People who have had a stroke often go home with one hand that will not open or close by itself. They need many short grasping exercises each day, and a therapist can visit only now and then. We need a robotic rehabilitation glove for the weak left hand that closes and opens it as a whole. It comes with a mirror glove for the healthy hand, so that the weak hand can copy it. The wearer has to put it on and fasten it with the other hand.

We import home-care aids and sell them through pharmacies and rental firms, who renegotiate their prices every year. The set is used indoors, gets sweaty and is wiped clean. It charges from the adapter that we already stock.

| Need | Target or limit |
|---|---|
| Volume | 30,000 sets a year |
| Factory cost | at most €45 a set |
| Hand length | 160 to 180 mm |
| Bend, from straight | finger knuckles 50° or more, the joint after each knuckle 65° or more |
| Load held | 0.1 kg on each fingertip (a light drinking glass) |
| Fastest full closing | 5 s |
| Torque on a finger joint after any single fault | at most 0.5 N m |
| Hand slack after power loss or stop, without software | within 3 s |
| Use on one charge | 1.4 h |
| Mass on the weak hand | at most 200 g |
| Mass of the whole set | at most 1.0 kg |
| Anything not worn, leads unplugged | at most 170 × 110 × 80 mm |
| Adapter | 9 V, 1 A, 5.5 × 2.1 mm plug |
| Standard | IEC 60601-1-11, home use |

---

**What a glass asks of a finger**

A long finger reaches 96 mm from its knuckle. With 0.1 kg at the tip, the knuckle needs 0.98 N × 96 mm = 0.094 N m, and the middle joint, 60 mm from the tip, needs 0.059 N m. This must still be there with the finger bent. The other load case is a fault: no joint may see more than 0.5 N m, so something simple has to limit the force.

**Keeping the drive off the hand**

Motors on the fingers come first to mind. A geared micro motor strong enough for one joint weighs about 10 g. Thirteen joints would take 130 g of the 200 g allowed, before any frame, and each axis would have to line up with a joint that we cannot see. Tendons from a table box weigh less. On a 10 mm lever they pull with 9.4 N a finger, press the joints together and need a second set to open the hand.

Air avoids both problems. One pump stands on the table, one hose goes to the glove, and soft bellows on the back of the hand bend wherever the joint is. Pressure closes the hand and vacuum opens it.

**Thirteen bellows, one channel**

One long corrugated tube a finger would also bend between the joints, and each finger length would need its own tool. I put a separate short bellows over each driven joint: three on index, middle and ring finger, two on little finger and thumb. All thirteen are the same piece, 390,000 a year from one kind of tool, which serves the €45.

Separate control of each finger would add five valves. With all five on, at 1.1 W each, they raise the draw from 7 to 12.5 W, and a 16.3 Wh pack then lasts 1.3 h, short of the target. The exercise is a whole-hand grasp, so one channel feeds everything.

**Sizing the bellows**

The knuckles lie about 20 mm apart, so 18 mm is close to the largest diameter. With roots of 9 mm and a 0.4 mm wall, the mean radius is 6.55 mm and the area 135 mm². At 115 kPa that pushes with 15.5 N. The axis stands 12 mm above the cloth, which holds that side back, so the finger gets 0.19 N m when straight. Stretching the folds costs some of this. At an estimated 0.2 N/mm, 0.15 N m is left at 60° and 0.14 N m at 75°, against 0.094 and 0.059 N m.

On the hand the bellows turns about the wearer's own joint, about 22 mm from its axis. At 75° its middle line grows by 22 × 1.31 = 29 mm, to 49 mm. Eight folds hold about 82 mm of wall, so unfolding can give that length, at an estimated 29% of strain in the folds.

The bellows is soft PVC, blow moulded, because no solid core could be drawn out of folds 18 mm wide through a 6 mm neck.

**Holding the chain above the cloth**

Each neck snaps into a steel eye. At the 130 kPa relief pressure an eye takes 17.5 N, 10.4 mm above the middle of the bracket's web. The web is weakest at its peg hole, 5.0 × 1.2 mm, where the stress is 182 N mm / 1.2 mm³ = 152 MPa. Stainless steel 304 yields at about 205 MPa, so it carries that, and it stands sweat; fatigue at the hole is still to be tested. Nylon would need about twice the thickness, taken from the folds. The brackets are stamped and bent from 1.2 mm strip.

Each bracket lies in a PA6 channel pad sewn to the cloth, under a welded lid. Between two bellows the thrusts balance, so those pads are only 17 or 14 mm long. At the root and tip of a chain the moment of 17.5 N × 12 mm = 210 N mm stays, so those pads are 30 and 20 mm long and reach under the bellows.

**Cloth that one hand can close**

The glove is 2 mm cloth-faced neoprene. The palm is open and the wrap is slit on the palm side, so the weak hand is laid in and not pushed through. A flap with hook tape closes the wrist, and two straps run from the web of the thumb.

Flat pieces are die cut; wrist wrap, thumb and finger pockets are stretched over a last. The back is cut in one length a joint. Each cross seam on the fingers lies under a pad, bridged by a bonded woven stay. A fist needs about 10 mm × 3.23 rad = 32 mm more length over a long finger. The neoprene has to give that by stretching and by sliding over the knuckles.

**From hose to fingers**

A welded ABS manifold on the back of the hand splits the 6 × 4 mm hose into five tubes. It lies in a saddle sewn on through 24 holes. A collar with a 5.7 mm bore squeezes the hose and stops a crimped ferrule, so a tug goes into the saddle and not into the barb. At the table end the hose plug locks with a quarter turn, which one hand can do.

**The table unit and its safe state**

The pump (5 L/min, +135 and −60 kPa) lies beside two 18650 cells. A plate over the cells carries valves and air socket, with the power board and the touch-key board above. Housing and plate are moulded ABS. The pump rests in rubber sleeves.

Closed, the bellows hold about 76 ml. Filling them to 115 kPa takes about 130 ml of free air, or 26 ml/s over 5 s. The pump's free flow is 83 ml/s but falls as pressure rises.

Two 3/2 valves reverse the flow. A third valve is open whenever it has no current. The stop switch cuts the supply of pump and valves directly, so the hand goes slack without the controller. A spring valve opens at 130 kPa.

**Mirror glove and wiring**

All fingers move together, so one bend strip along the healthy middle finger is enough. Its 3 mm lead ends in a sewn-in anchor, and the thin wires beyond it have 18 mm of slack. Inside the unit, one nine-core flat cable crosses from base to shell.

**Order of work and service**

All sewing on the powered glove is done before any air part arrives, so no needle comes near a bellows. The chains are then laid into their pads and the lids welded. The manifold cover goes on after the leak test. The base is piped and plugged while it lies open, and four screws close the housing. The battery lies under the valve plate, so changing it is a workshop job. A leaking chain cannot be changed, because its lids are welded: the buyer has yet to say whether a new glove will do, or they need screws.

**Check against the brief**

- Volume: every process suits 30,000 sets.
- Cost: not costed; parts and sewing must be priced against €45 before release. One channel, one bellows for all joints, die-cut cloth and bought pump, valves and switch serve it.
- Hand length: missed at 180 mm by ring and middle finger, otherwise to be tested. From knuckle to tip a little finger takes about 0.41 of the hand's length, so 66 to 74 mm. With the ring finger's fingertip its cloth would give 32 + 24 − 2 = 54 mm inside, up to 20 mm too little, so its pocket and fingertip back are 21 mm longer and give 75 mm. On the smallest hand 9 mm stays empty at the tip. Two bellows cannot cover its three joints; I keep two for a shorter chain, as the brief asks for no bend at the end joint. Equal spacing along the other fingers is also a compromise, to be tested at 160 and 180 mm. Ring and middle finger take 0.516 and 0.544, up to 93 and 98 mm, but have 86 and 94 mm inside. Their middle joints then lie 12 mm past the middle of a 20 mm bellows. Both need longer cloth and a longer bracket after the knuckle.
- Bend: to be tested. It is 60° and 75° on paper, if the cloth stretches and slides enough.
- Load: to be tested. On paper it is 0.15 against 0.094 N m at the bent knuckle, before the cloth's own resistance to stretching. A stiff or spastic hand uses up that margin.
- Opening: vacuum gives 8.1 N × 12 mm = 0.10 N m, weak against a clenched hand. How stiff a hand it must open is still to be asked of the buyer; more torque needs a pump with deeper vacuum.
- Closing in 5 s: to be tested.
- Fault torque: met. 17.5 N × 22 mm = 0.39 N m at the relief pressure, and 0.40 N m if that valve sticks and the pump stalls, against 0.5 N m.
- Slack within 3 s: to be tested with the full hose.
- Charge: met. 7.4 V × 2.2 Ah / 7 W = 2.3 h, against 1.4 h.
- Mass: estimated at 150 to 170 g on the hand and 850 g in all, to be weighed.
- Table size: met, 149 × 92 × 67 mm over the rocker switch, within 170 × 110 × 80 mm.
- Adapter: the socket fits, but charging isn't shown. Two cells charge at 8.4 V, so charger and wires may drop only 0.6 V of the 9 V; the charger must be chosen for that.
- One-handed fastening, wiping and IEC 60601-1-11: to be tested.
- Life of the folds: the main unknown. It needs a cycling test.

design.py (build123d, millimetres) builds the pieces and their assembly, and ends with product, the parts list, where each made piece names the folder of its shop programs. Its other words: bodies: what moves as one, the first standing still; joins: how the copies of a body hold; joints: a tree, each at 0 in the pose drawn; holds_by: the pair that keeps a setting, or hand, or load; flexible: thin and springy; springs: their two ends; cables: drawn only; order: each copy with the way it comes from, and how far; show: about six seconds of the product at work; stands: false if it is held, hung or bolted down; flexes: a piece that bends as the hinge; slings: cloth or cord fast to two bodies; yearly: how many are made in a year; spec: the ratings, loads, sizes and flows of such a product; drives: what moves each axis; tools: tool points with their payload. Part 1 of 3:

FILE: design.py
"""Pneumatic hand rehabilitation glove (left hand) with its pump unit and the mirror glove for the healthy hand."""
import math
from bisect import bisect
from functools import cache
from itertools import accumulate

from build123d import *


# ---------------------------------------------------------------- powered glove
# The hand's frame: X to the fingertips, Y to the thumb, Z out of the palm; z = 0 is the inside of the finger backs.
HAND = Pos(58, -227, 88) * Rot(Z=180) * Rot(X=-5)
CLOTH = 2  # cloth-faced neoprene, worked as fabric
TAPE, HOOK_TAPE = 1, 2

# Bellows and their fittings
HOSE_D, HOSE_BORE = 6, 4
BELLOWS_D, FOLDS, FOLD_PITCH, CREST_R = 18, 8, 2.3, 0.7
BELLOWS_ROOT_D, ROOT_R, BELLOWS_WALL = 9, 0.35, 0.4
BELLOWS_SPAN = 20  # eye to eye
NECK_D, NECK_LONG, BEAD_D, BEAD_LONG = 7.9, 1.4, 8.8, 1.3
BEAD_END = (BELLOWS_SPAN + NECK_LONG) / 2 + BEAD_LONG
NECK_BORE, NECK_END, LINK_FROM = HOSE_D + 0.04, 15.7, 11  # each neck ends in a socket that laps its link tube by ten walls
BARB_LONG, BARB_BORE, BARB_GRIP, BARB_CREST = 6, 2.2, 0.06, 0.6  # stem and crest over the tube's bore
CAP_D, CAP_LONG, CAP_FLOOR, CAP_PLAY = 10, 5.2, 1.3, 0.04
COLLAR_D, COLLAR_LONG = 10.6, 1.2
NIPPLE_BACK, NIPPLE_FRONT = -NECK_LONG / 2 - COLLAR_LONG, NECK_LONG / 2 + BEAD_LONG  # the roots of its two barbs

# Brackets and pads
STRIP, STRIP_R, WEB_WIDE = 1.2, 1.2, 7.5
EYE_HIGH, EYE_D, EYE_BORE = 12, 11, 8  # its middle over the cloth
EYE_LEGS = [(WEB_WIDE / 2, 3.2), (5.7, 3.2), (5.7, 4.6), (4.2, 8)]  # half outline: across, up
EYE_WINDOW = [(2.2, 3.8), (1.7, 5.6)]
SPANS = {"Root": 22, "Long": 16, "Short": 12, "Tip": 14}  # eye to eye; the tip bracket has one eye
PAD_WIDE, PAD_SOLE, GROOVE_WIDE, LID, LID_END_GAP = 14.5, 1, 7.8, 1.2, 1.7
# From, to, corner, stitch holes a side. Root and tip pads reach on under the bellows, to spread the chain's end moment
PADS = {"Root": (-15, 15, 2.5, 8), "Long": (-8.5, 8.5, 1.5, 4), "Short": (-7, 7, 1.5, 4), "Tip": (-14.5, 5.5, 1.5, 5)}
PEG_D, PEG_HOLE = 2.4, 2.5
STITCH_D, STITCH_ROWS, STITCH_END, THREAD_GROOVE = 1.2, 11, 2.5, (1.4, 0.5)  # hole, row to row, from the pad's end; wide, deep
STAY, PAD_STAY = 0.5, (16, 20, 4)  # woven nylon, heat-bonded to the inside of the cloth wherever a pad is sewn on: thick; sides and corner
STAY_LAP = PAD_STAY[0] / 2
THUMB_STAYS = {"Root": (30, 17), "Pad": (PAD_STAY[1], 35)}  # long, radius of the cloth's inside
CHAIN_Z = -CLOTH - EYE_HIGH

# Digits: the frame at the first joint, the bracket between two bellows, and each joint's range
DIGITS = {
    "index": (Pos(99, 9) * Rot(Z=11), "Long", {"MCP": 60, "PIP": 75, "DIP": 50}),
    "middle": (Pos(103, -11.5) * Rot(Z=6), "Long", {"MCP": 60, "PIP": 75, "DIP": 50}),
    "ring": (Pos(101, -32), "Short", {"MCP": 60, "PIP": 75, "DIP": 50}),
    "little": (Pos(99, -53) * Rot(Z=-11), "Short", {"MCP": 60, "PIP": 75}),
    "thumb": (Pos(54.3, 43.5, 23.2) * Rot(Z=27) * Rot(Y=-1) * Rot(X=68), "Short", {"MCP": 45, "IP": 60}),
}
FINGERS = [d for d in DIGITS if d != "thumb"]
THUMB_ROOT_TWIST = 7  # the thumb's root bracket lies on the wrap, turned about its chain
STROKE_SECONDS = 5  # fastest of nine steps

# Finger cloth; x = 0 at the last joint
FINGER_HALF, FINGER_TIP, TIP_ROUND, KNUCKLE_HALF = 11.8, 24, 12, 10.8
LITTLE_TIP = 45  # the little finger's last bellows lies over its middle joint, so two bones lie beyond it
POCKET_HIGH, POCKET_FULL = 18, 2.4
POCKETS = {"Long": [(-14, POCKET_HIGH), (-2, 17), (FINGER_TIP, 13)], "Ring": [(-7, POCKET_HIGH), (2, 16.5), (FINGER_TIP, 13.5)], "Little": [(2, POCKET_HIGH), (6, 17), (LITTLE_TIP, 15)]}  # x, height
BAND_FOOT, BAND_SLIT, BAND_BOW, BAND_R = 15, 5.5, 2, 8.5  # the band behind the crease slit: width at its feet, slit, bow of its rear edge, inner radius
WEB_ROOT, CROTCH = 29, 2  # the backs of two fingers meet edge to edge to within CROTCH of their first pads' middles
KNUCKLE_EDGES = [17, -3.5, -22.5, -41.5, -58]  # Y where the four finger backs part, on the zigzag seam
WEB = [(81, 36.6), (89, 30.3), (99, 35.5), (106, 31), (110, 26)]  # the gusset between index finger and thumb: along the back strap, then its free edge

# Thumb cloth; x = 0 at its first joint. Rows: x, half width, back or crown, fullness
THUMB_SEAM_Z, THUMB_SPLIT, THUMB_TIP, THUMB_ROUND = 8, (BELLOWS_SPAN + SPANS["Short"]) / 2, 64, 16
THUMB_FLOOR = -CLOTH - 0.6  # the pads are drawn down into the rounded back
THUMB_ROOT = [(-3, 10.5, -1.2, 2.4), (5, 11.5, -1.8, 2.4), (10, 12.5, THUMB_FLOOR, 2.7), (14, 14, THUMB_FLOOR, 3), (THUMB_SPLIT, 14, THUMB_FLOOR, 3)]
THUMB_BACK = [THUMB_ROOT[-1], (34, 14, THUMB_FLOOR, 3), (THUMB_TIP, 13, THUMB_FLOOR, 3)]
THUMB_POCKET = [(THUMB_SPLIT - 1, 14, 25, POCKET_FULL), (34, 14, 23, POCKET_FULL), (THUMB_TIP, 13, 18, POCKET_FULL)]

# Wrist wrap: sections square to the forearm, each stretched round four arcs (Y, Z, radius): back at the little finger, back at the index, ball of the thumb, heel of the palm
FOREARM = Pos(0, -2, -8) * Rot(Z=8) * Rot(Y=-33)
WRAP_STEP = 12
WRAP = [
    [(-8, -12, 20), (9, -11, 22), (8, -4, 21), (-6, -7, 20)],
    [(-17, -7, 18), (12, -6, 19), (7, 4, 20), (-11, -3, 19)],
    [(-28, -2.5, 15), (15.5, -1, 17), (7.5, 11.5, 18), (-18, 1.5, 17)],
    [(-40, 1.2, 11), (17.5, 3.8, 14), (12, 18, 17), (-27, 6, 14)],
    [(-50, 4.8, 9), (18.5, 7.3, 12), (19, 22.5, 16), (-37, 8.5, 11)],
    [(-56, 4.7, 8), (19, 8.1, 12), (26.5, 24.5, 16), (-46, 8.2, 9)],
    [(-59, 3.9, 7), (22.5, 8.1, 12), (35, 24.5, 16), (-53.5, 7, 7)],
]
WRAP_LONG = WRAP_STEP * (len(WRAP) - 1)
WRAP_AT = FOREARM * Rot(X=18) * Pos(0, 8)  # y = 0 is the seam between its halves
BINDING, PALM_BINDING_FROM = 6, -8  # wide; the height from which the front edge is bound, across the palm
WRAP_SLIT, WRAP_SLIT_FROM = 0.4, -12  # the opening on the palm side, under the flap
THREAD_D, ZIGZAG_STEP, ZIGZAG_WIDE = 0.7, 2, 3
EDGE_STEP, EDGE_WIDE, POCKET_SEAM_FROM = 1.3, 2.4, -15  # the stitches over the pockets' edges

# Bands that are cut flat. Bends: start along the flat, angle, inner radius
FLAP_AT = Pos(16.1, -19.1, 18.1) * Rot(Z=127.5) * Rot(Y=-43) * Rot(X=-38.5)
FLAP_LONG, FLAP_WIDE, FLAP_NOSE_R = 53, 50, 21
FLAP_BENDS = [(3, 34, 11.5), (29, 57, 16.5)]
FLAP_HOOKS = (26, 22, 26)  # its hook tape: start along the flap, long, wide
STRAP_WIDE, STRAP_NECK, STRAP_NOSE_R, STRAP_HEAD = 22, 17, 9, 34
HOOK_FROM, HOOK_LONG, HOOK_WIDE = 2, 16, 15
PALM_STRAP_AT = Pos(11.7, -12.8, 27.8) * Rot(Z=15) * Rot(Y=-27.5) * Rot(X=12)
PALM_STRAP_LONG, PALM_STRAP_BENDS = (118.3, 122.7), [(27, 73, 32)]
BACK_STRAP_AT = Pos(12, 30.2, -12.6) * Rot(Z=2.7) * Rot(Y=-4.5) * Rot(X=-125)
BACK_STRAP_LONG, BACK_STRAP_BENDS = (80, 80), [(66, 32, 6)]
SLEEVE_CLOTH, SLEEVE_R, SLEEVE_FLAT, SLEEVE_SEAM = 1.5, 2, 17, 0.2
SLEEVES = {"Palm": (71, 32), "Back": (51, 14)}  # start along its strap, length

# Manifold: X along its ports, Y across the hand, Z away from the cloth
MANIFOLD_AT = Pos(32.5, -22.5, -20.3) * Rot(Y=-32) * Rot(X=180)  # the finger tubes bend at a radius of 20 or more
ARCH_R = 200
MANIFOLD_HALF, MANIFOLD_HIGH, MANIFOLD_DEEP, MANIFOLD_WALL = 29, 10, 4, 2  # each half
PORT_PITCH, FEED_Y = 15, 23.5
FERRULE_D, FERRULE_LONG = 6.8, 5  # crimps the hose on its barb
COVER_HALF, COVER_DEEP, COVER_WALL, COVER_R, COVER_EDGE = 34, 25, 1.5, 4, 1.5
COVER_STEP, COVER_DIP = 2.5, (10, 16)  # the ends stand higher than the middle
GRIP_D, GRIP_LONG, GRIP_SQUEEZE = 9, 4, 0.3  # the collar at the hose, half on the cover and half on the saddle
# The saddle under the manifold
WRIST_AT, WRIST_R = Pos(0, -2.3, -2.1) * Rot(X=4.8) * Rot(Y=3) * Rot(Z=126), 11.5  # the wrap under it: flat, then rolling off toward +X round the edge of the hand
SADDLE_WALL, SADDLE_PLAY, SADDLE_RIM, SADDLE_RIBS = 1.5, 0.07, 0.6, (-18, 18)  # the rim lies so far under the ports
SADDLE_DEEP, KEEL_AT = 14, Pos(0, 16, -9) * Rot(X=13)  # past the wrap the floor rises again toward the hose's end
SADDLE_ROW, SADDLE_PITCH, SADDLE_FROM, SADDLE_HOLES = 6.5, 4, -29, (9, 12)  # stitch rows: off the middle, pitch, first hole, holes behind and before
SADDLE_STAY, SADDLE_STAY_ROLL = (21, 30), 80  # wide, flat length; degrees round the edge of the hand
THUMB_LOOP = [(-3, 10, -51), (-26, 42, -35), (-19, 40, -2)]
HOSE_RUN = [(90, 19, 29), (120, 22, 22), (176, 46, 20), (229, 71, 17), (300, 89, 6), (379, 35, 4), (380, -60, 4), (314, -108, 4), (254, -100, 5), (227, -77, 4), (195, -72, 9), (180, -93, 13), (194, -129, 4), (209, -169, 14),
            (155, -204, 31), (97, -178, 49), (69, -172, 55)]

# ---------------------------------------------------------------- mirror glove
# X to the fingertips, Y to the little finger, Z out of the palm; z = 0 is the seam round its edge
MIRROR = Pos(54, 189, 54) * Rot(Z=159) * Rot(Y=2) * Rot(X=-7)
MIRROR_HAND = [(0, -29.5, 29.5, -25, 25, 2.1), (24, -54, 35, -22.5, 22.5, 2.3), (48, -58, 37, -19, 19, 2.5), (72, -50, 38, -15.5, 15.5, 2.8), (112, -48, 39, -12.5, 12.5, 3)]
MIRROR_FINGER_R, MIDDLE_Y = 10, -14.5
MIRROR_DIGITS = [((80, 26.5), (142, 28), MIRROR_FINGER_R), ((80, 6), (185, 6.5), MIRROR_FINGER_R), ((80, MIDDLE_Y), (185, MIDDLE_Y), MIRROR_FINGER_R), ((80, -35), (156, -36), MIRROR_FINGER_R),
                 ((26, -28), (86, -92), 13.5)]  # root, tip, radius
MIRROR_LONG = 168  # ring and middle finger end open on one trim line; the little finger, which ends short of it, is closed
CUFF_LONG, CUFF_FLAT, CUFF_R = 28, 9, 25.5  # rib knit, which stretches over the hand
PIPING_D = 3
ANCHOR, ANCHOR_AHEAD, ANCHOR_HOLES = (22, 13, 1), 2, (4.2, 9.6, 5)  # the lead's sewn-in flange; its middle before the lead; pitch, row to row, holes a row
BOOT_D, BOOT_TIP_D, BOOT_LONG = 6.5, 4.6, 10
LEAD_FERRULE_D, LEAD_FERRULE_LONG, LEAD_SUNK = 3.8, 2, 1  # crimped on the lead's jacket, and sunk in the boot
CUFF_NOTCH = (BOOT_D, BOOT_D + PIPING_D)
WIRE_WAVES = [(99, -5.5), (111, 4), (123, -7.5), (135, 0.5), (147, -12)]  # the sensor's wires wind from side to side in their sleeve: along, across
BEND_SENSOR, BEND_SENSOR_FROM = (74, 6.4, 0.5), 14  # along its sleeve
LINING, LINING_FROM, LINING_BENDS = 0.5, 164, [(55, 8, 20)]  # the sensor's sleeve, from the fingertip back
LINING_EDGES = [(0, -5.5, 5.5), (60, -5.5, 5.5), (72, -11, 11), (125, -13, 10), (162, -19, -3)]  # along, both edges

# ---------------------------------------------------------------- pump unit
UNIT_WIDE, UNIT_LONG, UNIT_R, UNIT_HIGH = 92, 146, 40, 67
WALL = 2.2
FOOT_HIGH, SEAM_Z, BASE_ROUND, BASE_LEAN = 1.5, 11, 9, 15
SHELL_ROWS = [(SEAM_Z, 0), (38, 0.7), (64, 2)]  # height, set in from the seam
RIM_IN, PANEL_IN, PANEL_GAP, PANEL = 4.2, 4.9, 0.3, 1.5
PANEL_OUTLINE = [size - sides * (PANEL_IN + PANEL_GAP) for size, sides in ((UNIT_WIDE, 2), (UNIT_LONG, 2), (UNIT_R, 1))]
CEILING = UNIT_HIGH - PANEL - WALL
FLOOR = FOOT_HIGH + WALL
LIP_HIGH, LIP_WALL, LIP_GAP = 2.5, 1.3, 0.25
DRAFT = 1
AIR_Y, AIR_Z, JACK_Y, JACK_Z = 19, 35, -19, 39
CHARGE_Z, SWITCH_Z = 22, 38  # charging socket and stop switch, in the end toward the healthy hand
FAR_END = Rot(Z=90) * Pos((UNIT_LONG - UNIT_WIDE) / 2 + 1.2)  # their seats are sunk less than the jack's
SEAT_OUT, SEAT_IN = 43.6, 42  # faces that sockets and switch clamp
SCREW_PILOT, PILOT_DEEP, SCREW_CLEAR, BOSS_D = 2.3, 9, 3.4, 6  # for 2.9 thread-forming screws
TOWERS = [(x, y) for x in (-21, 21) for y in (-58, 58)]
TOWER_D, TOWER_BORE, TOWER_TOP, TOWER_FLOOR = 9.6, 6.4, 52, 2
FEET = [(x, y) for x in (-27, 27) for y in (-42, 42)]
VENTS, VENT = [(-6.5, -57 + 5 * k) for k in range(5)], (16, 2)

# The inside of the pump unit, down to the pressure sensor
PUMP_X, PUMP_Y, PUMP_Z = -16.5, -20, 25  # middle of the head's face
HEAD_D, HEAD_LONG, MOTOR_D, MOTOR_LONG, PUMP_PORT_X = 36, 38, 32, 29, 6
PUMP_SLEEVE_D, PUMP_SLEEVE_BORE, PUMP_SLEEVE_LONG = 36, 31, 24
HEAD_SLEEVE_Y, HEAD_SLEEVE_D, HEAD_SLEEVE_BORE, HEAD_SLEEVE_LONG = 4.5, 39, 35, 10
CLAMP_Y, CLAMP_WIDE, CLAMP_WALL, CLAMP_EAR, CLAMP_REACH, CLAMP_SQUEEZE = 32, 14, 2, 3, 23, 0.5
CRADLES, RIB = [(CLAMP_Y, 18, PUMP_SLEEVE_D), (HEAD_SLEEVE_Y, 6, HEAD_SLEEVE_D)], 1.3  # middle, from rib to rib, across the sleeve
STOP_WIDE, STOP_WALL, STOP_TOP, GUSSET_LONG, GUSSET_X = 20, 1.6, 19, 10, 4.5  # a padded wall before each end of the pump
PUMP_PAD, PUMP_PAD_SQUEEZE = (18, 9, 2), 0.3
BATTERY_X, BATTERY_Y, BATTERY_Z = 21.5, -10, 7.5  # middle of its underside
CELL_D, BATTERY_WIDE, BATTERY_LONG = 19, 37, 68
BATTERY_PAD, BATTERY_PAD_SQUEEZE = (24, 56, 3), 1
DECK_Z, DECK = BATTERY_Z + CELL_D, 2
DECK_OUTLINE = [(-35.5, -46.5), (-3, -46.5), (2, -52), (33, -52), (39.5, -44), (39.5, 44), (34, 51), (19, 51), (19, 37), (11.5, 31), (11.5, 23.5), (4.5, 23.5), (4.5, -22.5), (0, -22.5), (0, -30.5), (-35.5, -30.5)]
DECK_SCREWS = [(30, -47.8), (27, 27.8), (6, -47.8), (-31, -42.5)]
VALVE_XS, VALVE_Y, VALVE_SIDE, VALVE_LONG = (9, 23), -16, 13, 28
VALVE_VENT_Y = 10
SPINE_X = sum(VALVE_XS) / 2
VALVE_SCREWS = [(SPINE_X, VALVE_Y + s * 17.5) for s in (-1, 1)]
VALVE_CLAMP, VALVE_PAD, VALVE_PAD_SQUEEZE = (8, 44, 1), (8, 24, 2), 0.7
VALVE_CLAMP_Z = AIR_Z + VALVE_SIDE / 2 + VALVE_PAD[2] - VALVE_PAD_SQUEEZE
SOCKET_SCREWS, SOCKET_HOLES = [(SPINE_X, 10.5), (35, 9)], (SCREW_CLEAR, 3)  # the close hole at the mouth lines it up with the shell's opening
SOCKET_FROM, SOCKET_STEP, SOCKET_TO = 4, 30, 42.4
SOCKET_D, SOCKET_BORE, MOUTH_D, MOUTH_BORE, MOUTH_ENTRY, SOCKET_LUG = 8, 4, 12.2, 7, 8, 3  # the entry lets the O-ring pass the lugs' windows untouched
SENSOR_X, RELIEF_X, DUMP_X = 7.5, 15.5, 26.5
DUMP_Y, DUMP_BODY, DUMP_FOOT, DUMP_SCREW = 44.5, (12, 16, VALVE_SIDE), 0.8, (36, 41)  # the vent valve
INNER_BORE, SENSOR_TUBE_D, SENSOR_TUBE_BORE, SENSOR_NOZZLE = 3, 5, 2, 3  # silicone is taken a size under its barb
BOARD, CONTROL_Z, POWER_Z = 1.6, 55.7, 47.1
CONTROL_BOARD, POWER_BOARD = (78, 110, 23), (74, 80, 2)  # wide, long, corner
POWER_X, JACK_NOTCH = 1, (29, 14)  # the power board's middle; its notch lets the jack pass as the shell goes on: from X, wide
CONTROL_HOLES, CONTROL_HOLE = [(x, y) for x in (-27, 17) for y in (-25, 25)], 3.2
POWER_HOLES, POWER_HOLE = [(x, y) for x in (-31, 34) for y in (CLAMP_Y, -34.5)], 3.7  # the first on the pump clamp, the others on the battery plate
KEYS = [(31, 17 * k) for k in range(-2, 3)] + [(x, y) for y in (-42, 42) for x in (-24, -10, 4)]  # power and four modes; plus, hand, minus twice
SPRING_D, SPRING_WIRE, SPRING_FREE = 7, 0.5, 8
KEY_GAP = CEILING - CONTROL_Z - BOARD
MASK_HOLE, MASK_WIDE, LAMP_WINDOW = 8, 17, 4
PH_PITCH, PH_DEEP, PH_HIGH, PH_WALL = 2, 7.6, 5.5, 0.6  # JST PH
HEADERS = {"pump": (2, PUMP_X, 1), "valve A": (2, 11, -1), "valve B": (2, 21, -1), "vent": (2, 23.5, 1), "battery": (3, 11, 1), "link": (9, -6, -1)}  # ways, x, which end of the power board
UPRIGHT_HEADERS, UPRIGHT_Y = {"charger": (2, 6, 1), "mirror": (2, 12, -1), "switch": (3, -5, 1)}, 50  # under the control board
SENSOR_AT, SENSOR_BODY, SENSOR_PORT = (SENSOR_X, 35.5), (7, 7, 2.6), 3.5

# Stop switch: a snap-in rocker, its wires soldered on
SWITCH_L = 15  # rim length, in front of the panel
SWITCH_W = 10.5  # rim width
SWITCH_RIM = 1.5  # rim thickness
SWITCH_CUT_L = 13.5  # cut-out length
SWITCH_CUT_W = 8.5  # cut-out width
SWITCH_PANEL_MIN = 0.8  # thinnest panel
SWITCH_PANEL_MAX = 2  # thickest panel
SWITCH_DEPTH = 10.5  # body depth behind the panel's front, without the tabs
SWITCH_TILT = 11  # tilt of the rocker to either side
SWITCH_TAB_W = 2.8  # width of the push-on tabs
SWITCH_TAB_L = 6  # length of the tabs
SWITCH_TABS = [[0, 0], [5, 0]]  # tabs' places, x and y

# Hose plug and mirror glove's plug
PLUG_X, PLUG_D, PLUG_LONG, PLUG_HOLE = 45.6, 10, 11, 11.5
NOSE_D, NOSE_LONG, PLUG_BORE = 6.7, 13, 2.5
GLAND_D, GLAND_AT, GLAND_WIDE = 4.6, -9.8, 2  # for O-ring 4.5 x 1.5
LUG_LONG, LUG_WIDE, LUG_REACH, LUG_TURN = 2, 3, 5.1, 90  # bayonet in the air socket
LUG_PLAY, KEYHOLE_PLAY, CLAW = 0.15, 0.3, 1.6
DETENT_HIGH, DETENT_WIDE = 0.3, 1.2
JACK_WIDE, JACK_HIGH, JACK_DEEP, JACK_NECK, JACK_LEN, JACK_BORE = 9, 10.5, 11.5, 6, 3.4, 3.5  # 3.5 mm jack
JACK_NUT, JACK_NUT_T, JACK_REACH = 8, 1.6, 14.2
JACK_GRIP = [(0, 4), (9, 4), (15, 2.6), (25, 2)]  # along, radius
LEAD_D = 3
LEAD_RUN = [(102, -11, 34), (139, 4, 28), (174, 10, 18), (207, -4, 6), (236, -32, 2.5), (270, -62, 2), (320, -70, 2), (358, -32, 2), (355, 25, 2), (305, 58, 2), (262, 52, 2), (231, 45, 2), (192, 42, 2), (138, 65, 2.5),
            (87, 105, 3), (71, 137, 4), (64, 162, 4), (62.5, 180, 7), (62.5, 188, 13)]

UP, DOWN = (Align.CENTER, Align.CENTER, Align.MIN), (Align.CENTER, Align.CENTER, Align.MAX)
SLOPE = math.tan(math.radians(DRAFT))


# ---------------------------------------------------------------- lofted cloth
def section(x, y0, y1, z0, z1, n, mid, slope, side):
    """The outline across X at x: y0 to y1 wide at height mid, z0 to z1 high. n: 2 an ellipse, 3 full, 6 nearly square; (above, below) if they differ. Both halves lean in from mid by slope, the draft."""
    y, half, edges = (y0 + y1) / 2, (y1 - y0) / 2, []
    for high, power in zip((z1 - mid, z0 - mid), n if isinstance(n, tuple) else (n, n)):
        if abs(high) < 1e-6:
            edges.append(Edge.make_line((x, y1, mid), (x, y0, mid)))
            continue
        lean = min(slope * abs(high), 0.6 * half)
        turns = [k * math.pi / 400 for k in range(401)]
        rise = [abs(math.sin(t)) ** (2 / power) if 0 < k < 400 else 0 for k, t in enumerate(turns)]
        fine = [Vector(x, y + (half - lean * r) * math.copysign(abs(math.cos(t)) ** (2 / power), math.cos(t)), mid + high * r) for t, r in zip(turns, rise)]
        run = [0, *accumulate((b - a).length for a, b in zip(fine, fine[1:]))]
        spots = [(bisect(run, s := run[-1] * k / 12) - 1, s) for k in range(1, 12)]
        points = [fine[0], *(fine[i] + (fine[i + 1] - fine[i]) * ((s - run[i]) / (run[i + 1] - run[i])) for i, s in spots), fine[-1]]
        ways = [Vector(0, -lean, way * high).normalized() * (run[-1] / 12) for way in (1, -1)]
        edges.append(Edge.make_spline(points, ways, parameters=list(range(13)), scale=False))
    return Wire([edges[side < 0], Edge.make_line((x, y0, mid), (x, y1, mid))] if side else edges)


def rounded(s, depth, how):
    """Rows that close the end s over depth: a "dome", a barrel about "y" or "z" (which narrows at its tip, for draft), or "flat" with an edge of that radius."""
    x, y0, y1, z0, z1, n, mid = s
    y, out = (y0 + y1) / 2, []
    for f in (0.12, 0.2, 0.3, 0.4, 0.5, 0.6, 0.7, 0.8, 0.87, 0.93, 0.97, 0.99, 1):
        fy, fz = {"dome": (f, f), "y": (1, f), "z": (f, 1 - (1 - f) ** 4 * 1.3), "flat": (1, 1)}[how]
        edge = abs(depth) * (1 - f) * (how == "flat")
        out.append((x + depth * (1 - math.sqrt(1 - f * f)), y + (y0 - y) * fy + edge, y + (y1 - y) * fy - edge, mid + (z0 - mid) * fz + edge, mid + (z1 - mid) * fz - edge, n, mid))
    return out


def even(rows):
    """Rows at even steps, on curves that pass through the given ones and never overshoot them: a loft through uneven sections bulges."""
    flat = [(*r[:5], *(r[5] if isinstance(r[5], tuple) else (r[5], r[5])), r[6]) for r in rows]
    steps = [math.hypot(b[0] - a[0], max(abs(v - u) for u, v in zip(a[1:5], b[1:5]))) for a, b in zip(flat, flat[1:])]
    rates = [[(v - u) / h for u, v in zip(a, b)] for a, b, h in zip(flat, flat[1:], steps)]
    slopes = [rates[0], *([2 * p * q / (p + q) if p * q > 0 else 0 for p, q in zip(a, b)] for a, b in zip(rates, rates[1:])), rates[-1]]
    out, count = [], min(max(round(sum(steps) / 15), 20), 40)
    for i in range(count):
        s, k = i * sum(steps) / (count - 1), 0
        while k < len(steps) - 1 and s > steps[k]:
            s, k = s - steps[k], k + 1
        t, h = s / steps[k], steps[k]
        r = [(1 + 2 * t) * (1 - t) ** 2 * a + t * (1 - t) ** 2 * h * p + t * t * (3 - 2 * t) * b + t * t * (t - 1) * h * q for a, b, p, q in zip(flat[k], flat[k + 1], slopes[k], slopes[k + 1])]
        out.append((*r[:5], (r[5], r[6]), r[7]))
    return out


def laid(rows, wall, start, end, past):
    rows = [(*r[:5], r[5] if len(r) > 5 else 2.5, r[6] if len(r) > 6 else (r[3] + r[4]) / 2) for r in rows]
    if wall:
        slope = lambda k, i: (rows[min(k + 1, len(rows) - 1)][i] - rows[max(k - 1, 0)][i]) / (rows[min(k + 1, len(rows) - 1)][0] - rows[max(k - 1, 0)][0])
        rows = [(r[0], *(r[i] + wall * math.hypot(1, slope(k, i)) * (1 if i % 2 else -1) for i in range(1, 5)), *r[5:]) for k, r in enumerate(rows)]
    for way, how in ((1, start), (-1, end)):
        first, rest = (rows[0], rows[1:]) if way > 0 else (rows[-1], rows[-2::-1])
        first = (first[0] + way * (wall if how else -past * bool(wall)), *first[1:])
        rows = ((rounded(first, way * max(how[0] - wall, 1), how[1]) if how else [first]) + rest)[::way]
    return even(rows)


def body(rows, wall=0.0, start=None, end=None, side=0, past=1.0, draft=1.5, at=Plane.XY):
    """A smooth solid along X through rows (x, y0, y1, z0, z1, n, mid); n and mid may be left off; mid = z0 (a flat bottom) is for solid bodies with square or dome ends only.
    start, end: (depth, "dome", "y", "z" or "flat") closes that end inside the first or last x, round or with an edge radius, and the next row lies further in than depth; None cuts it square and leaves it open.
    With wall: the room inside, which runs past an open end. side: 1 or -1 gives only what lies above or below mid; a room then reaches 1 past it, so that a half shell is the one less the other. at: where X, Y and Z lie."""
    rows = [(*r[:6], r[6] - side * bool(wall)) for r in laid(rows, wall, start, end, past)]
    near = [(rows[max(k - 1, 0)], rows[min(k + 1, len(rows) - 1)]) for k in range(len(rows))]
    steep = [min(math.hypot(1, max(abs(b[1] - a[1]), abs(b[2] - a[2])) / (b[0] - a[0])), 4) for a, b in near]
    return Solid.make_loft([at * section(*r, math.tan(math.radians(draft)) * s, side) for r, s in zip(rows, steep)])


def wrap_plane(row):
    return Plane(FOREARM * Pos(row * WRAP_STEP) * Plane.YZ.location)


def wrap_point(row, y, z):
    """The point of one section's plane at that Y and Z."""
    plane = wrap_plane(row)
    return Vector((plane.origin - Vector(0, y, z)).dot(plane.z_dir) / plane.z_dir.X, y, z)


def wrap_arcs(row):
    """The arcs of one section; half rows lie on smooth curves between the given ones."""
    k = int(row)
    if k == row:
        return WRAP[k]
    first = min(max(k - 1, 0), len(WRAP) - 4)
    weights = [(6, 12, -2, 0), (-1, 9, 9, -1), (0, 0, 8, 8)][k - first]
    return [[sum(w * WRAP[first + i][arc][j] for i, w in enumerate(weights)) / 16 for j in range(3)] for arc in range(4)]


@cache
def wrap_ring(row):
    """Start, middle and end of each of a section's four arcs, with the way outward."""
    normal, circles, outs = wrap_plane(row).z_dir, [(wrap_point(row, y, z), r) for y, z, r in wrap_arcs(row)], []
    for (a, ra), (b, rb) in zip(circles, circles[1:] + circles[:1]):
        way, lean = (b - a).normalized(), (ra - rb) / (b - a).length
        outs.append(way * lean + way.cross(normal) * math.sqrt(1 - lean * lean))
    return [(centre + out * r, out) for k, (centre, r) in enumerate(circles) for out in (outs[k - 1], (outs[k - 1] + outs[k]).normalized(), outs[k])]


def wrap_points(row, grow):
    """The wrap's outline in one section, grown square to its skin."""
    before, after = max(row - 0.5, 0), min(row + 0.5, len(WRAP) - 1)
    return [Plane(WRAP_AT).to_local_coords(p + out * grow * math.hypot(1, (b - a).dot(out) / (WRAP_STEP * (after - before))))
            for (p, out), (a, _), (b, _) in zip(wrap_ring(row), wrap_ring(before), wrap_ring(after))]


def wrap_edges(ring):
    return [e for k in range(0, 12, 3) for e in (Edge.make_three_point_arc(*ring[k:k + 3]), Edge.make_line(ring[k + 2], ring[(k + 3) % 12]))]


@cache
def wrap_body(grow):
    """The solid that the wrap's skin encloses, along X from the cuff; it runs on half a step past both edges."""
    rings = [wrap_points(k / 2, grow) for k in range(2 * len(WRAP) - 1)]
    rings = [[a * 2 - b for a, b in zip(*rings[:2])], *rings, [b * 2 - a for a, b in zip(*rings[-2:])]]
    return Solid.make_loft([Wire(wrap_edges(ring)) for ring in rings])


def bend_long(angle, radius, thick):
    return math.radians(abs(angle)) * (radius + thick / 2)


def flat_place(bends, along, thick=CLOTH):
    """Where the flat pattern lies once it is bent, for the straight part at that distance along it."""
    place = Location()
    for start, angle, radius in bends:
        if start < along:
            place *= Pos(start, 0, -radius) * Rot(Y=angle) * Pos(-start - bend_long(angle, radius, thick), 0, radius)
    return place


def draped(pattern, bends, thick):
    """A flat pattern, thickened upward and bent down round each radius in turn."""
    def between(a, b):
        return (pattern & Face.make_rect(b - a, 400).moved(Pos((a + b) / 2))).faces()

    box, solids = pattern.bounding_box(), []
    marks = [box.min.X - 1, *(x for start, angle, radius in bends for x in (start, start + bend_long(angle, radius, thick))), box.max.X + 1]
    for a, b in zip(marks[::2], marks[1::2]):
        solids += [Solid.extrude(face, (0, 0, thick)).moved(flat_place(bends, (a + b) / 2, thick)) for face in between(a, b)]
    for (start, angle, radius), end in zip(bends, marks[2::2]):
        for face in between(start, end):
            ribs = []
            for k in range(9):
                x = start + (end - start) * min(max(k / 8, 1e-7), 1 - 1e-7)
                cut = (face & Edge.make_line((x, -200), (x, 200))).edges()
                y0, y1 = min(v.Y for v in cut.vertices()), max(v.Y for v in cut.vertices())
                rib = Wire.make_polygon([(0, y0, radius), (0, y1, radius), (0, y1, radius + thick), (0, y0, radius + thick)])
                ribs.append(rib.moved(flat_place(bends, start, thick) * Pos(start, 0, -radius) * Rot(Y=angle * k / 8)))
            solids.append(Solid.make_loft(ribs))
    return solids[0].fuse(*solids[1:], glue=True, tol=1e-3)


def outer_bends(bends, under, thick):
    """The same bends for a layer that lies on the outside of a cloth."""
    out, gained = [], 0
    for start, angle, radius in bends:
        out.append((start + gained, angle, radius + under))
        gained += bend_long(angle, radius + under, thick) - bend_long(angle, radius, under)
    return out, gained


def turned(profile):
    """A solid of revolution about X from (x, radius) points."""
    return Solid.revolve(Face(Wire.make_polygon(profile)), 360, Axis.X)


def barb_profile(x, way, bore):
    """From root to tip, for tube of that bore."""
    stem, long = (bore + BARB_GRIP) / 2, BARB_LONG
    return [(x, stem), (x + way * long / 2, stem), (x + way * long / 2, (bore + BARB_CREST) / 2), (x + way * long, bore / 2 - 0.1)]


def barb(bore, root=0):
    points = barb_profile(0, 1, bore)
    return turned([(-root, 0), (-root, points[0][1]), *points[1:], (BARB_LONG, 0)])


def tube_along(path, d, bore):
    with BuildPart() as tube:
        with BuildSketch(Plane(path @ 0, z_dir=path % 0)):
            Circle(d / 2)
            Circle(bore / 2, mode=Mode.SUBTRACT)
        sweep(path=path)
    return tube.part


# ---------------------------------------------------------------- cloth of the powered glove
def wrap_skin(outside, inside, long, side, start=0, above=-100):
    with BuildPart() as wrap:
        add(wrap_body(outside))
        with Locations((start, 0, above)):
            Box(long, 200, 200, align=(Align.MIN, side, Align.MIN), mode=Mode.INTERSECT)
        add(wrap_body(inside), mode=Mode.SUBTRACT)
        with Locations((0, 0, WRAP_SLIT_FROM)):
            Box(200, WRAP_SLIT, 60, align=UP, mode=Mode.SUBTRACT)
    return wrap.part


def make_ulnar_wrist_wrap():  # the wrap is shaped in two halves with a plane front edge
    return wrap_skin(0, -CLOTH, WRAP_LONG, Align.MAX)


def make_radial_wrist_wrap():
    return wrap_skin(0, -CLOTH, WRAP_LONG, Align.MIN)


def make_cuff_binding():  # one length of tape, whose ends part with the wrap
    return wrap_skin(TAPE, 0, BINDING, Align.CENTER)


def make_ulnar_palm_binding():
    return wrap_skin(TAPE, 0, BINDING, Align.MAX, WRAP_LONG - BINDING, PALM_BINDING_FROM)


def make_radial_palm_binding():
    return wrap_skin(TAPE, 0, BINDING, Align.MIN, WRAP_LONG - BINDING, PALM_BINDING_FROM)


def wrap_zigzag(rows, over, sides, inset=0):
    """Stitches round some sides of the wrap, from the first row toward the second."""
    front, rear = ([wrap_edges(wrap_points(row, over + THREAD_D / 3))[k] for k in sides] for row in rows)
    stitches = [(a, b, k / count) for a, b in zip(front, rear) for count in [2 * round(a.length / ZIGZAG_STEP / 2)] for k in range(count)]
    with BuildPart() as seam:
        for n, (a, b, along) in enumerate(stitches):
            with BuildSketch(Plane(a @ along + (b @ along - a @ along).normalized() * (inset + ZIGZAG_WIDE * (n % 2)), (1, 0, 0), a % along)):
                RegularPolygon(THREAD_D / 2, 6)
        loft(ruled=True)
    return seam.part


def make_zigzag_seam():  # across the back of the hand and round the thumb
    return wrap_zigzag((len(WRAP) - 1, len(WRAP) - 1.5), 0, range(1, 5))


def make_cuff_seam():
    return wrap_zigzag((0, 0.5), TAPE, range(-1, 4), (BINDING - ZIGZAG_WIDE) / 2)


def sleeve_seam(name):
    with BuildPart() as seam:
        for k in range(1, int(SLEEVES[name][1] / EDGE_STEP)):
            with BuildSketch(Plane((k * EDGE_STEP, EDGE_WIDE * (k % 2 - 0.5), 2 * SLEEVE_R + SLEEVE_CLOTH + THREAD_D / 3), (0, 1, 0), (1, 0, 0))):
                RegularPolygon(THREAD_D / 2, 4)
        loft(ruled=True)
    return seam.part


def make_palm_sleeve_seam():
    return sleeve_seam("Palm")


def make_back_sleeve_seam():
    return sleeve_seam("Back")


def edge_seam(start, half, shoulder, shoulder_half, nose):
    """Stitches over the edge of a pocket: along one side, round the tip and back."""
    with BuildLine() as edge:
        Line((start, -half), (shoulder, -shoulder_half))
        add(Edge.make_ellipse(nose, shoulder_half, Plane((shoulder, 0, 0)), -90, 90))
        Line((shoulder, shoulder_half), (start, half))
    path = edge.wire()
    count = 2 * round(path.length / EDGE_STEP / 2)
    with BuildPart() as seam:
        for k in range(count + 1):
            with BuildSketch(Plane(path @ (k / count) + Vector(0, 0, EDGE_WIDE * (k % 2 - 0.5)), (0, 0, 1), path % (k / count))):
                RegularPolygon(THREAD_D / 2, 4)
        loft(ruled=True)
    return seam.part


def finger_seam(tip):
    half = FINGER_HALF + THREAD_D / 3
    return edge_seam(POCKET_SEAM_FROM, half, tip - TIP_ROUND, half, TIP_ROUND + THREAD_D / 3)


def make_pocket_seam():
    return finger_seam(FINGER_TIP)


def make_little_pocket_seam():
    return finger_seam(LITTLE_TIP)


def make_thumb_seam():
    (start, half, *_), (tip, tip_half, *_) = THUMB_BACK[0], THUMB_BACK[-1]
    return edge_seam(start, half + THREAD_D / 2, tip - THUMB_ROUND, tip_half + THREAD_D / 2, THUMB_ROUND + THREAD_D / 3)


def make_patch_stitching():  # through a strap's head, round its hook patch
    with BuildPart() as stitching:
        with BuildSketch():
            RectangleRounded(HOOK_LONG - THREAD_D, HOOK_WIDE - THREAD_D, 2 + THREAD_D)
            RectangleRounded(HOOK_LONG - 3 * THREAD_D, HOOK_WIDE - 3 * THREAD_D, 2, mode=Mode.SUBTRACT)
        extrude(amount=THREAD_D / 2)
    return stitching.part


def flap_pattern(inset=0, longer=0):
    nose = FLAP_LONG + longer - FLAP_NOSE_R
    half, r = FLAP_WIDE / 2 - inset, FLAP_NOSE_R - inset
    with BuildSketch() as pattern:
        with BuildLine():
            side = Line((0, -half), (nose + 3, -math.sqrt(r * r - 9)))
            arc = ThreePointArc(side @ 1, (nose + r, 0), (nose + 3, math.sqrt(r * r - 9)))
            Polyline(arc @ 1, (0, half), (0, -half))
        make_face()
    return pattern.sketch


def flap_binding_pattern():
    longer = outer_bends(FLAP_BENDS, CLOTH, TAPE)[1]
    return flap_pattern(0, longer) - flap_pattern(BINDING, longer)


def bent_cloth(pattern, bends, thick):
    shape = draped(pattern, bends, thick)
    with BuildPart() as cloth:
        add(shape)
    return cloth.part


def flat_piece(pattern, thick):
    with BuildPart() as cloth:
        extrude(pattern, amount=thick, dir=(0, 0, 1))
    return cloth.part


def make_wrist_flap():
    return bent_cloth(flap_pattern(), FLAP_BENDS, CLOTH)


def make_flap_binding():
    return bent_cloth(flap_binding_pattern(), outer_bends(FLAP_BENDS, CLOTH, TAPE)[0], TAPE)


def make_flap_stitching():  # along the binding's inner edge
    bends, longer = outer_bends(FLAP_BENDS, CLOTH + TAPE, THREAD_D / 2)
    return bent_cloth(flap_pattern(BINDING - 2 * THREAD_D, longer) - flap_pattern(BINDING - THREAD_D, longer), bends, THREAD_D / 2)


def make_hook_patch():
    with BuildSketch() as pattern:
        RectangleRounded(HOOK_LONG, HOOK_WIDE, 3)
    return flat_piece(pattern.sketch, HOOK_TAPE)


FLAP_HOOK_BENDS = [(start - FLAP_HOOKS[0], angle, radius - HOOK_TAPE) for start, angle, radius in FLAP_BENDS[1:]]


def flap_hook_pattern():
    with BuildSketch() as pattern:
        RectangleRounded(*FLAP_HOOKS[1:], 2.5, align=(Align.MIN, Align.CENTER))
    return pattern.sketch


def make_flap_hook_tape():  # closes the wrap: the flap is sewn to the ulnar half and hooks on the radial one
    return bent_cloth(flap_hook_pattern(), FLAP_HOOK_BENDS, HOOK_TAPE)


def strap_pattern(longs):
    """longs: the length of each edge."""
    half = [(0, STRAP_WIDE / 2), (STRAP_HEAD - 8, STRAP_WIDE / 2), (STRAP_HEAD + 16, STRAP_NECK / 2)]
    with BuildSketch() as pattern:
        Polygon(*[(x, -y) for x, y in half], (longs[0], -STRAP_NECK / 2), (longs[1], STRAP_NECK / 2), *half[::-1], align=None)
        fillet(pattern.vertices().group_by(Axis.X)[0], STRAP_NOSE_R)
    return pattern.sketch


def make_palm_strap():
    return bent_cloth(strap_pattern(PALM_STRAP_LONG), PALM_STRAP_BENDS, CLOTH)


def make_back_strap():
    return bent_cloth(strap_pattern(BACK_STRAP_LONG), BACK_STRAP_BENDS, CLOTH)


def strap_sleeve(long):  # pads a strap in the web of the thumb; its seam runs along the outside
    with BuildPart() as sleeve:
        with BuildSketch(Plane.YZ):
            with Locations((0, SLEEVE_R)):
                SlotCenterToCenter(SLEEVE_FLAT, 2 * (SLEEVE_R + SLEEVE_CLOTH))
                SlotCenterToCenter(SLEEVE_FLAT, 2 * SLEEVE_R, mode=Mode.SUBTRACT)
                Rectangle(SLEEVE_SEAM, SLEEVE_FLAT, align=(Align.CENTER, Align.MIN), mode=Mode.SUBTRACT)
        extrude(amount=long)
    return sleeve.part


def make_palm_strap_sleeve():
    return strap_sleeve(SLEEVES["Palm"][1])


def make_back_strap_sleeve():
    return strap_sleeve(SLEEVES["Back"][1])


def pitch(digit):
    return BELLOWS_SPAN + SPANS[DIGITS[digit][1]]


def on_seam(y, z=-CLOTH * 0.75):
    return wrap_point(len(WRAP) - 1, y, z).X, y


def on_digit(digit, x, y):
    point = (DIGITS[digit][0] * Pos(x, y)).position
    return point.X, point.Y


def knuckle_corner(digit, side, back=0):
    return on_digit(digit, pitch(digit) / 2 - back, side * KNUCKLE_HALF)


def crotch(digit, side):
    """Where a finger's back parts from its neighbour's, if it has one on that side."""
    k = FINGERS.index(digit) - side
    return [(Vector(knuckle_corner(digit, side, CROTCH)) + Vector(knuckle_corner(FINGERS[k], -side, CROTCH))) / 2] if 0 <= k < len(FINGERS) else []


# The back is cut in one length a joint. Each seam lies under a pad: a woven stay is bonded across it on the inside, and the pad is sewn through both
def knuckle_back(digit):
    k = FINGERS.index(digit)
    with BuildSketch() as pattern:
        Polygon(on_seam(KNUCKLE_EDGES[k + 1]), *crotch(digit, -1), knuckle_corner(digit, -1), knuckle_corner(digit, 1), *crotch(digit, 1), on_seam(KNUCKLE_EDGES[k]), align=None)
    return flat_piece(pattern.sketch, CLOTH)


def make_index_knuckle_back():
    return knuckle_back("index")


def make_middle_knuckle_back():
    return knuckle_back("middle")


def make_ring_knuckle_back():
    return knuckle_back("ring")


def make_little_knuckle_back():
    return knuckle_back("little")


def make_web_gusset():
    with BuildSketch() as pattern:
        with BuildLine():
            edge = Spline(*WEB[1:], knuckle_corner("index", 1))
            Polyline(edge @ 1, on_seam(KNUCKLE_EDGES[0]), on_seam(WEB_ROOT, 0), WEB[0], edge @ 0)
        make_face()
    return flat_piece(pattern.sketch, CLOTH)


def finger_back(kind):
    half = (BELLOWS_SPAN + SPANS[kind]) / 2
    side = [(-half, KNUCKLE_HALF), (0, FINGER_HALF - 0.3), (4, FINGER_HALF), (half, FINGER_HALF)]
    with BuildSketch() as pattern:
        Polygon(*[(x, -y) for x, y in side], *side[::-1], align=None)
    return flat_piece(pattern.sketch, CLOTH)


def make_long_finger_back():
    return finger_back("Long")


def make_short_finger_back():
    return finger_back("Short")


def fingertip_back(kind, tip=FINGER_TIP):
    start, shoulder = -(BELLOWS_SPAN + SPANS[kind]) / 2, tip - TIP_ROUND
    with BuildSketch() as pattern:
        with Locations((shoulder, 0)):
            Rectangle(shoulder - start, 2 * FINGER_HALF, align=(Align.MAX, Align.CENTER))
            Ellipse(TIP_ROUND, FINGER_HALF)
    return flat_piece(pattern.sketch, CLOTH)


def make_long_fingertip_back():
    return fingertip_back("Long")


def make_short_fingertip_back():
    return fingertip_back("Short")


def make_little_fingertip_back():
    return fingertip_back("Short", LITTLE_TIP)


def pocket_form(kind):
    return dict(rows=[(x, -FINGER_HALF, FINGER_HALF, -high, high, POCKET_FULL, 0) for x, high in POCKETS[kind]], end=(TIP_ROUND, "dome"), side=1)


def thumb_form(rows, side, end=(THUMB_ROUND, "dome")):
    reach = [abs(z - THUMB_SEAM_Z) for _, _, z, _ in rows]
    return dict(rows=[(x, -half, half, THUMB_SEAM_Z - h, THUMB_SEAM_Z + h, full, THUMB_SEAM_Z) for (x, half, _, full), h in zip(rows, reach)], end=end, side=side, past=1 if end else 3)


def shaped_cloth(form):
    with BuildPart() as cloth:
        add(body(**form))
        add(body(wall=CLOTH, **form), mode=Mode.SUBTRACT)
    return cloth.part


def make_long_finger_pocket():
    return shaped_cloth(pocket_form("Long"))


def make_ring_finger_pocket():
    return shaped_cloth(pocket_form("Ring"))


def make_little_finger_pocket():
    return shaped_cloth(pocket_form("Little"))


def make_thumb_root_back():
    return shaped_cloth(thumb_form(THUMB_ROOT, -1, None))


def make_thumb_tip_back():
    return shaped_cloth(thumb_form(THUMB_BACK, -1))


def make_thumb_pocket():
    return shaped_cloth(thumb_form(THUMB_POCKET, 1))


BAND_LEG, BAND_TOP, BAND_ARC = POCKET_HIGH - CLOTH - BAND_R, 2 * (FINGER_HALF - CLOTH - BAND_R), bend_long(90, BAND_R, CLOTH)
BAND_BENDS = [(BAND_LEG, 90, BAND_R), (BAND_LEG + BAND_ARC + BAND_TOP, 90, BAND_R)]


def band_pattern():
    long = 2 * (BAND_LEG + BAND_ARC) + BAND_TOP
    with BuildSketch() as pattern:
        with BuildLine():
            Polyline((0, -BAND_FOOT), (0, 0), (BAND_LEG - 1, 0))
            ThreePointArc((BAND_LEG - 1, 0), (long / 2, -BAND_SLIT), (long - BAND_LEG + 1, 0))
            Polyline((long - BAND_LEG + 1, 0), (long, 0), (long, -BAND_FOOT))
            ThreePointArc((long, -BAND_FOOT), (long / 2, -BAND_FOOT - BAND_BOW), (0, -BAND_FOOT))
        make_face()
    return pattern.sketch


def make_finger_band():  # cut apart from its pocket at the crease slit
    return bent_cloth(band_pattern(), BAND_BENDS, CLOTH)


def make_pad_stay():  # takes a chain's pull over a seam, at 0.11 MPa in its bond, and keeps the pad's stitches from cutting the foam
    with BuildSketch() as pattern:
        RectangleRounded(*PAD_STAY)
    return flat_piece(pattern.sketch, STAY)


def make_knuckle_stay():  # under the four root pads, and across the seam between wrap and finger backs
    rear, front = (ROOT_EYE + SPANS["Root"] / 2 + x for x in PADS["Root"][:2])
    with BuildSketch() as pattern:
        Polygon(on_digit("little", rear, -STAY_LAP), on_digit("little", front + STAY_LAP / 2, -STAY_LAP), on_digit("middle", front, 0), on_digit("index", front, STAY_LAP), on_digit("index", rear, STAY_LAP), align=None)
        fillet(pattern.vertices(), 2)
    return flat_piece(pattern.sketch, STAY)


def thumb_stay_form(kind):
    """Pattern and bends; X runs round the thumb."""
    long, radius = THUMB_STAYS[kind]
    with BuildSketch() as pattern:
        RectangleRounded(PAD_STAY[0], long, 1.5, align=(Align.MIN, Align.CENTER))
    return pattern.sketch, [(2, round(math.degrees((PAD_STAY[0] - 4) / radius)), radius - STAY)]


def make_thumb_root_stay():
    return bent_cloth(*thumb_stay_form("Root"), STAY)


def make_thumb_pad_stay():
    return bent_cloth(*thumb_stay_form("Pad"), STAY)


SADDLE_STAY_BENDS = [(SADDLE_STAY[1], SADDLE_STAY_ROLL, WRIST_R - CLOTH - STAY)]
SADDLE_STAY_AT = WRIST_AT * Pos(-SADDLE_STAY[1], 0, -CLOTH - STAY)


def saddle_stay_pattern():
    """It lies along the saddle, and so askew to its bend."""
    (wide, flat), plane = SADDLE_STAY, Plane(SADDLE_STAY_AT)
    end = flat + bend_long(*SADDLE_STAY_BENDS[0][1:], STAY) + 2
    edges = [[plane.to_local_coords(Vector(side * wide / 2, y)) for y in (SADDLE_FROM - SADDLE_PITCH, 0)] for side in (1, -1)]
    (a, b), (d, c) = ([(p.X, p.Y), (end, p.Y + (q.Y - p.Y) * (end - p.X) / (q.X - p.X))] for p, q in edges)
    with BuildSketch() as pattern:
        Polygon(a, b, c, d, align=None)
        fillet(pattern.vertices(), 1)
    return pattern.sketch


def make_saddle_stay():
    return bent_cloth(saddle_stay_pattern(), SADDLE_STAY_BENDS, STAY)

# ---------------------------------------------------------------- actuator chains
def bellows_body(wall, end):
    """The bellows' outside, or with wall its air room, with both necks so long: folds, seat for the eye, bead, socket."""
    crest, root, a, b = BELLOWS_D / 2 - CREST_R, BELLOWS_ROOT_D / 2 + ROOT_R, CREST_R - wall, ROOT_R + wall
    crests = [(k - (FOLDS - 1) / 2) * FOLD_PITCH for k in range(FOLDS)]
    bead_x, bead_y, c = BEAD_END - BEAD_LONG / 2, (BEAD_D - BEAD_LONG) / 2, BEAD_LONG / 2 - wall
    neck, socket = NECK_D / 2 - wall, NECK_BORE / 2 + BELLOWS_WALL - wall
    with BuildPart() as solid:
        with BuildSketch():
            with BuildLine():
                for x in crests:
                    ThreePointArc((x - a, crest), (x, crest + a), (x + a, crest))
                for x in crests[:-1]:
                    middle = x + FOLD_PITCH / 2
                    Line((x + a, crest), (middle - b, root))
                    ThreePointArc((middle - b, root), (middle, root - b), (middle + b, root))
                    Line((middle + b, root), (x + FOLD_PITCH - a, crest))
                for s in (-1, 1):
                    Polyline((s * (crests[-1] + a), crest), (s * ((BELLOWS_SPAN - NECK_LONG) / 2 - wall), neck), (s * (bead_x - c), neck))
                    bead = ThreePointArc((s * (bead_x - c), neck), (s * bead_x, bead_y + c), (s * (bead_x + c), bead_y))
                    Polyline(bead @ 1, (s * (bead_x + c), socket), (s * end, socket), (s * end, 0), (0, 0))
            make_face()
        revolve(axis=Axis.X)
    return solid.part


def make_bellows():
    outside, room = bellows_body(0, NECK_END), bellows_body(BELLOWS_WALL, NECK_END + 1)
    with BuildPart() as bellows:
        add(outside)
        add(room, mode=Mode.SUBTRACT)
    return bellows.part


def straight_tube(long, d, bore):
    with BuildPart() as tube:
        with BuildSketch(Plane.YZ):
            Circle(d / 2)
            Circle(bore / 2, mode=Mode.SUBTRACT)
        extrude(amount=long / 2, both=True)
    return tube.part


def link_long(kind):
    """From socket to socket; at the root, from the nipple's bead."""
    return SPANS[kind] + BELLOWS_SPAN - LINK_FROM - (BEAD_END if kind == "Root" else LINK_FROM)


def make_root_link_tube():
    return straight_tube(link_long("Root"), HOSE_D, HOSE_BORE)


def make_long_link_tube():
    return straight_tube(link_long("Long"), HOSE_D, HOSE_BORE)


def make_short_link_tube():
    return straight_tube(link_long("Short"), HOSE_D, HOSE_BORE)


def nipple_bore(past=0):
    """Two tapers that meet in the middle of the neck."""
    back, front = NIPPLE_BACK - BARB_LONG - past, NIPPLE_FRONT + BARB_LONG + past
    return [(front, BARB_BORE / 2 + front * SLOPE / 2), (0, BARB_BORE / 2), (back, BARB_BORE / 2 - back * SLOPE / 2)]


def make_inlet_nipple():
    half = NECK_LONG / 2
    with BuildPart() as nipple:
        with BuildSketch():
            Polygon(*barb_profile(NIPPLE_BACK, -1, HOSE_BORE)[::-1], (NIPPLE_BACK, COLLAR_D / 2), (-half, COLLAR_D / 2), (-half, NECK_D / 2), (half, NECK_D / 2), (half, BEAD_D / 2),
                    (half + BEAD_LONG / 2, BEAD_D / 2), (NIPPLE_FRONT, NECK_D / 2 - 0.2), *barb_profile(NIPPLE_FRONT, 1, HOSE_BORE), *nipple_bore(), align=None)
        revolve(axis=Axis.X)
    return nipple.part


def make_tip_cap():  # solvent-bonded over the last neck, which the pressure spreads against it
    r, deep = (NECK_BORE + CAP_PLAY) / 2 + BELLOWS_WALL, CAP_LONG - CAP_FLOOR
    bore = turned([(0, 0), (0, r + 0.3), (0.3, r), (deep, r), (deep, 0)])
    with BuildPart() as cap:
        Cone(CAP_D / 2, CAP_D / 2 - 0.2, CAP_LONG, align=UP)
        fillet(cap.edges().sort_by(Axis.Z)[-1], 1.5)
        add(bore, rotation=(0, -90, 0), mode=Mode.SUBTRACT)
    return cap.part


def eye_pattern(kind):
    """An eye with its legs, across and up from the web's underside, from the end of the bend on."""
    high = EYE_HIGH - PAD_SOLE
    legs = [(WEB_WIDE / 2, STRIP + STRIP_R), *EYE_LEGS, (0, high)]
    with BuildSketch() as eye:
        Polygon(*legs, *[(-x, y) for x, y in legs[-2::-1]], align=None)
        fillet(eye.vertices().filter_by_position(Axis.Y, 2.5, 5), 0.6)
        with Locations((0, high)):
            Circle(EYE_D / 2)
            Circle(EYE_BORE / 2, mode=Mode.SUBTRACT)
        if kind != "Tip":
            with BuildSketch(mode=Mode.SUBTRACT) as window:
                Polygon(*EYE_WINDOW, *[(-x, y) for x, y in EYE_WINDOW[::-1]], align=None)
                fillet(window.vertices(), 0.6)
    return eye.sketch


def bracket(kind):
    span, eye = SPANS[kind], eye_pattern(kind)
    flat = span / 2 - STRIP / 2 - STRIP_R
    with BuildPart() as part:
        extrude(Plane.YZ.offset(-span / 2) * eye, amount=STRIP / 2, both=True)
        with BuildSketch(Plane.YZ.offset(-flat)):
            Rectangle(WEB_WIDE, STRIP, align=(Align.CENTER, Align.MIN))
        revolve(axis=Axis((-flat, 0, STRIP + STRIP_R), (0, 1, 0)), revolution_arc=90)
        Box(2 * flat, WEB_WIDE, STRIP, align=UP)
        if kind != "Tip":
            mirror(about=Plane.YZ)
        Cylinder(PEG_HOLE / 2, STRIP, align=UP, mode=Mode.SUBTRACT)
    return part.part


def make_root_bracket():
    return bracket("Root")


def make_long_bracket():
    return bracket("Long")


def make_short_bracket():
    return bracket("Short")


def make_tip_bracket():
    return bracket("Tip")


def pad(kind):  # a channel for the bracket's web, sewn on the bare cloth; the thread lies in grooves, below the faces that the lid is welded to
    start, end, corner, holes = PADS[kind]
    row = end - start - 2 * STITCH_END
    with BuildPart() as part:
        with BuildSketch():
            with Locations(((start + end) / 2, 0)):
                RectangleRounded(end - start, PAD_WIDE, corner)
        extrude(amount=PAD_SOLE + STRIP, taper=3)
        with Locations((0, 0, PAD_SOLE)):
            Box(SPANS[kind] + 2 * STRIP, GROOVE_WIDE, STRIP, align=UP, mode=Mode.SUBTRACT)
        Hole(PEG_HOLE / 2)
        with BuildSketch(Plane(((start + end) / 2, 0, PAD_SOLE + STRIP))):
            with GridLocations(0, STITCH_ROWS, 1, 2):
                SlotCenterToCenter(row, THREAD_GROOVE[0])
        extrude(amount=-THREAD_GROOVE[1], mode=Mode.SUBTRACT)
        with Locations(((start + end) / 2, 0)):
            with GridLocations(row / (holes - 1), STITCH_ROWS, holes, 2):
                Hole(STITCH_D / 2)
    return part.part


def make_root_pad():
    return pad("Root")


def make_long_pad():
    return pad("Long")


def make_short_pad():
    return pad("Short")


def make_tip_pad():
    return pad("Tip")


def pad_lid(kind):  # its peg passes through web and floor; a forked horn, astride the chain, welds it to the channel's rails. Drawn as welded
    with BuildPart() as lid:
        with BuildSketch():
            RectangleRounded(SPANS[kind] - 2 * LID_END_GAP, PAD_WIDE - 0.2, 1.4)
        extrude(amount=LID, taper=3)
        fillet(lid.edges().group_by(Axis.Z)[-1], 0.5)
        Cylinder(PEG_D / 2, STRIP + PAD_SOLE - 0.2, align=DOWN)
        chamfer(lid.edges().sort_by(Axis.Z)[0], 0.3)
    return lid.part


def make_root_pad_lid():
    return pad_lid("Root")


def make_long_pad_lid():
    return pad_lid("Long")


def make_short_pad_lid():
    return pad_lid("Short")


def make_tip_pad_lid():
    return pad_lid("Tip")


# ---------------------------------------------------------------- manifold
def arch(y, high):
    """Y and Z of the point so high over the arched underside."""
    return y, math.sqrt((ARCH_R + high) ** 2 - y * y) - ARCH_R


FINGER_PORTS = [arch((k - 1.5) * PORT_PITCH, MANIFOLD_HIGH / 2) for k in range(4)]
FEED_PORTS = [arch(side * FEED_Y, MANIFOLD_HIGH / 2) for side in (-1, 1)]  # thumb, hose


def manifold_slab(x0, in0, x1, in1):
    """The manifold's arched outline between two planes, set in by so much at each."""
    spine = Edge.make_three_point_arc(*(arch(s * (MANIFOLD_HALF - MANIFOLD_HIGH / 2), MANIFOLD_HIGH / 2) for s in (-1, 0, 1)))
    with BuildPart() as slab:
        for x, inset in ((x0, in0), (x1, in1)):
            with BuildSketch(Plane.YZ.offset(x)):
                SlotArc(spine, MANIFOLD_HIGH - 2 * inset)
        loft(ruled=True)
    return slab.part


def manifold_bore():
    return turned([(-2, 0), (-2, BARB_BORE / 2 + 0.1), (BARB_LONG, BARB_BORE / 2), (BARB_LONG, 0)])


def manifold_half(ports, tongue):  # drawn as welded, without the ridge that melts
    """One half, open at x = 0; a tongue on one and a step in the other locate them for welding."""
    outside = manifold_slab(0, 0, MANIFOLD_DEEP, MANIFOLD_DEEP * SLOPE)
    room = manifold_slab(-1, MANIFOLD_WALL, MANIFOLD_DEEP - MANIFOLD_WALL, MANIFOLD_WALL + 0.1)
    joint = manifold_slab(-0.8, 1.1, 0, 1.05) if tongue else manifold_slab(0, 0.9, 0.9, 0.95)
    with BuildPart() as half:
        add(outside)
        add(joint, mode=Mode.ADD if tongue else Mode.SUBTRACT)
        with Locations(*[(MANIFOLD_DEEP, y, z) for y, z in ports]):
            add(barb(HOSE_BORE, root=1))
            add(manifold_bore(), mode=Mode.SUBTRACT)
        add(room, mode=Mode.SUBTRACT)
    return half.part
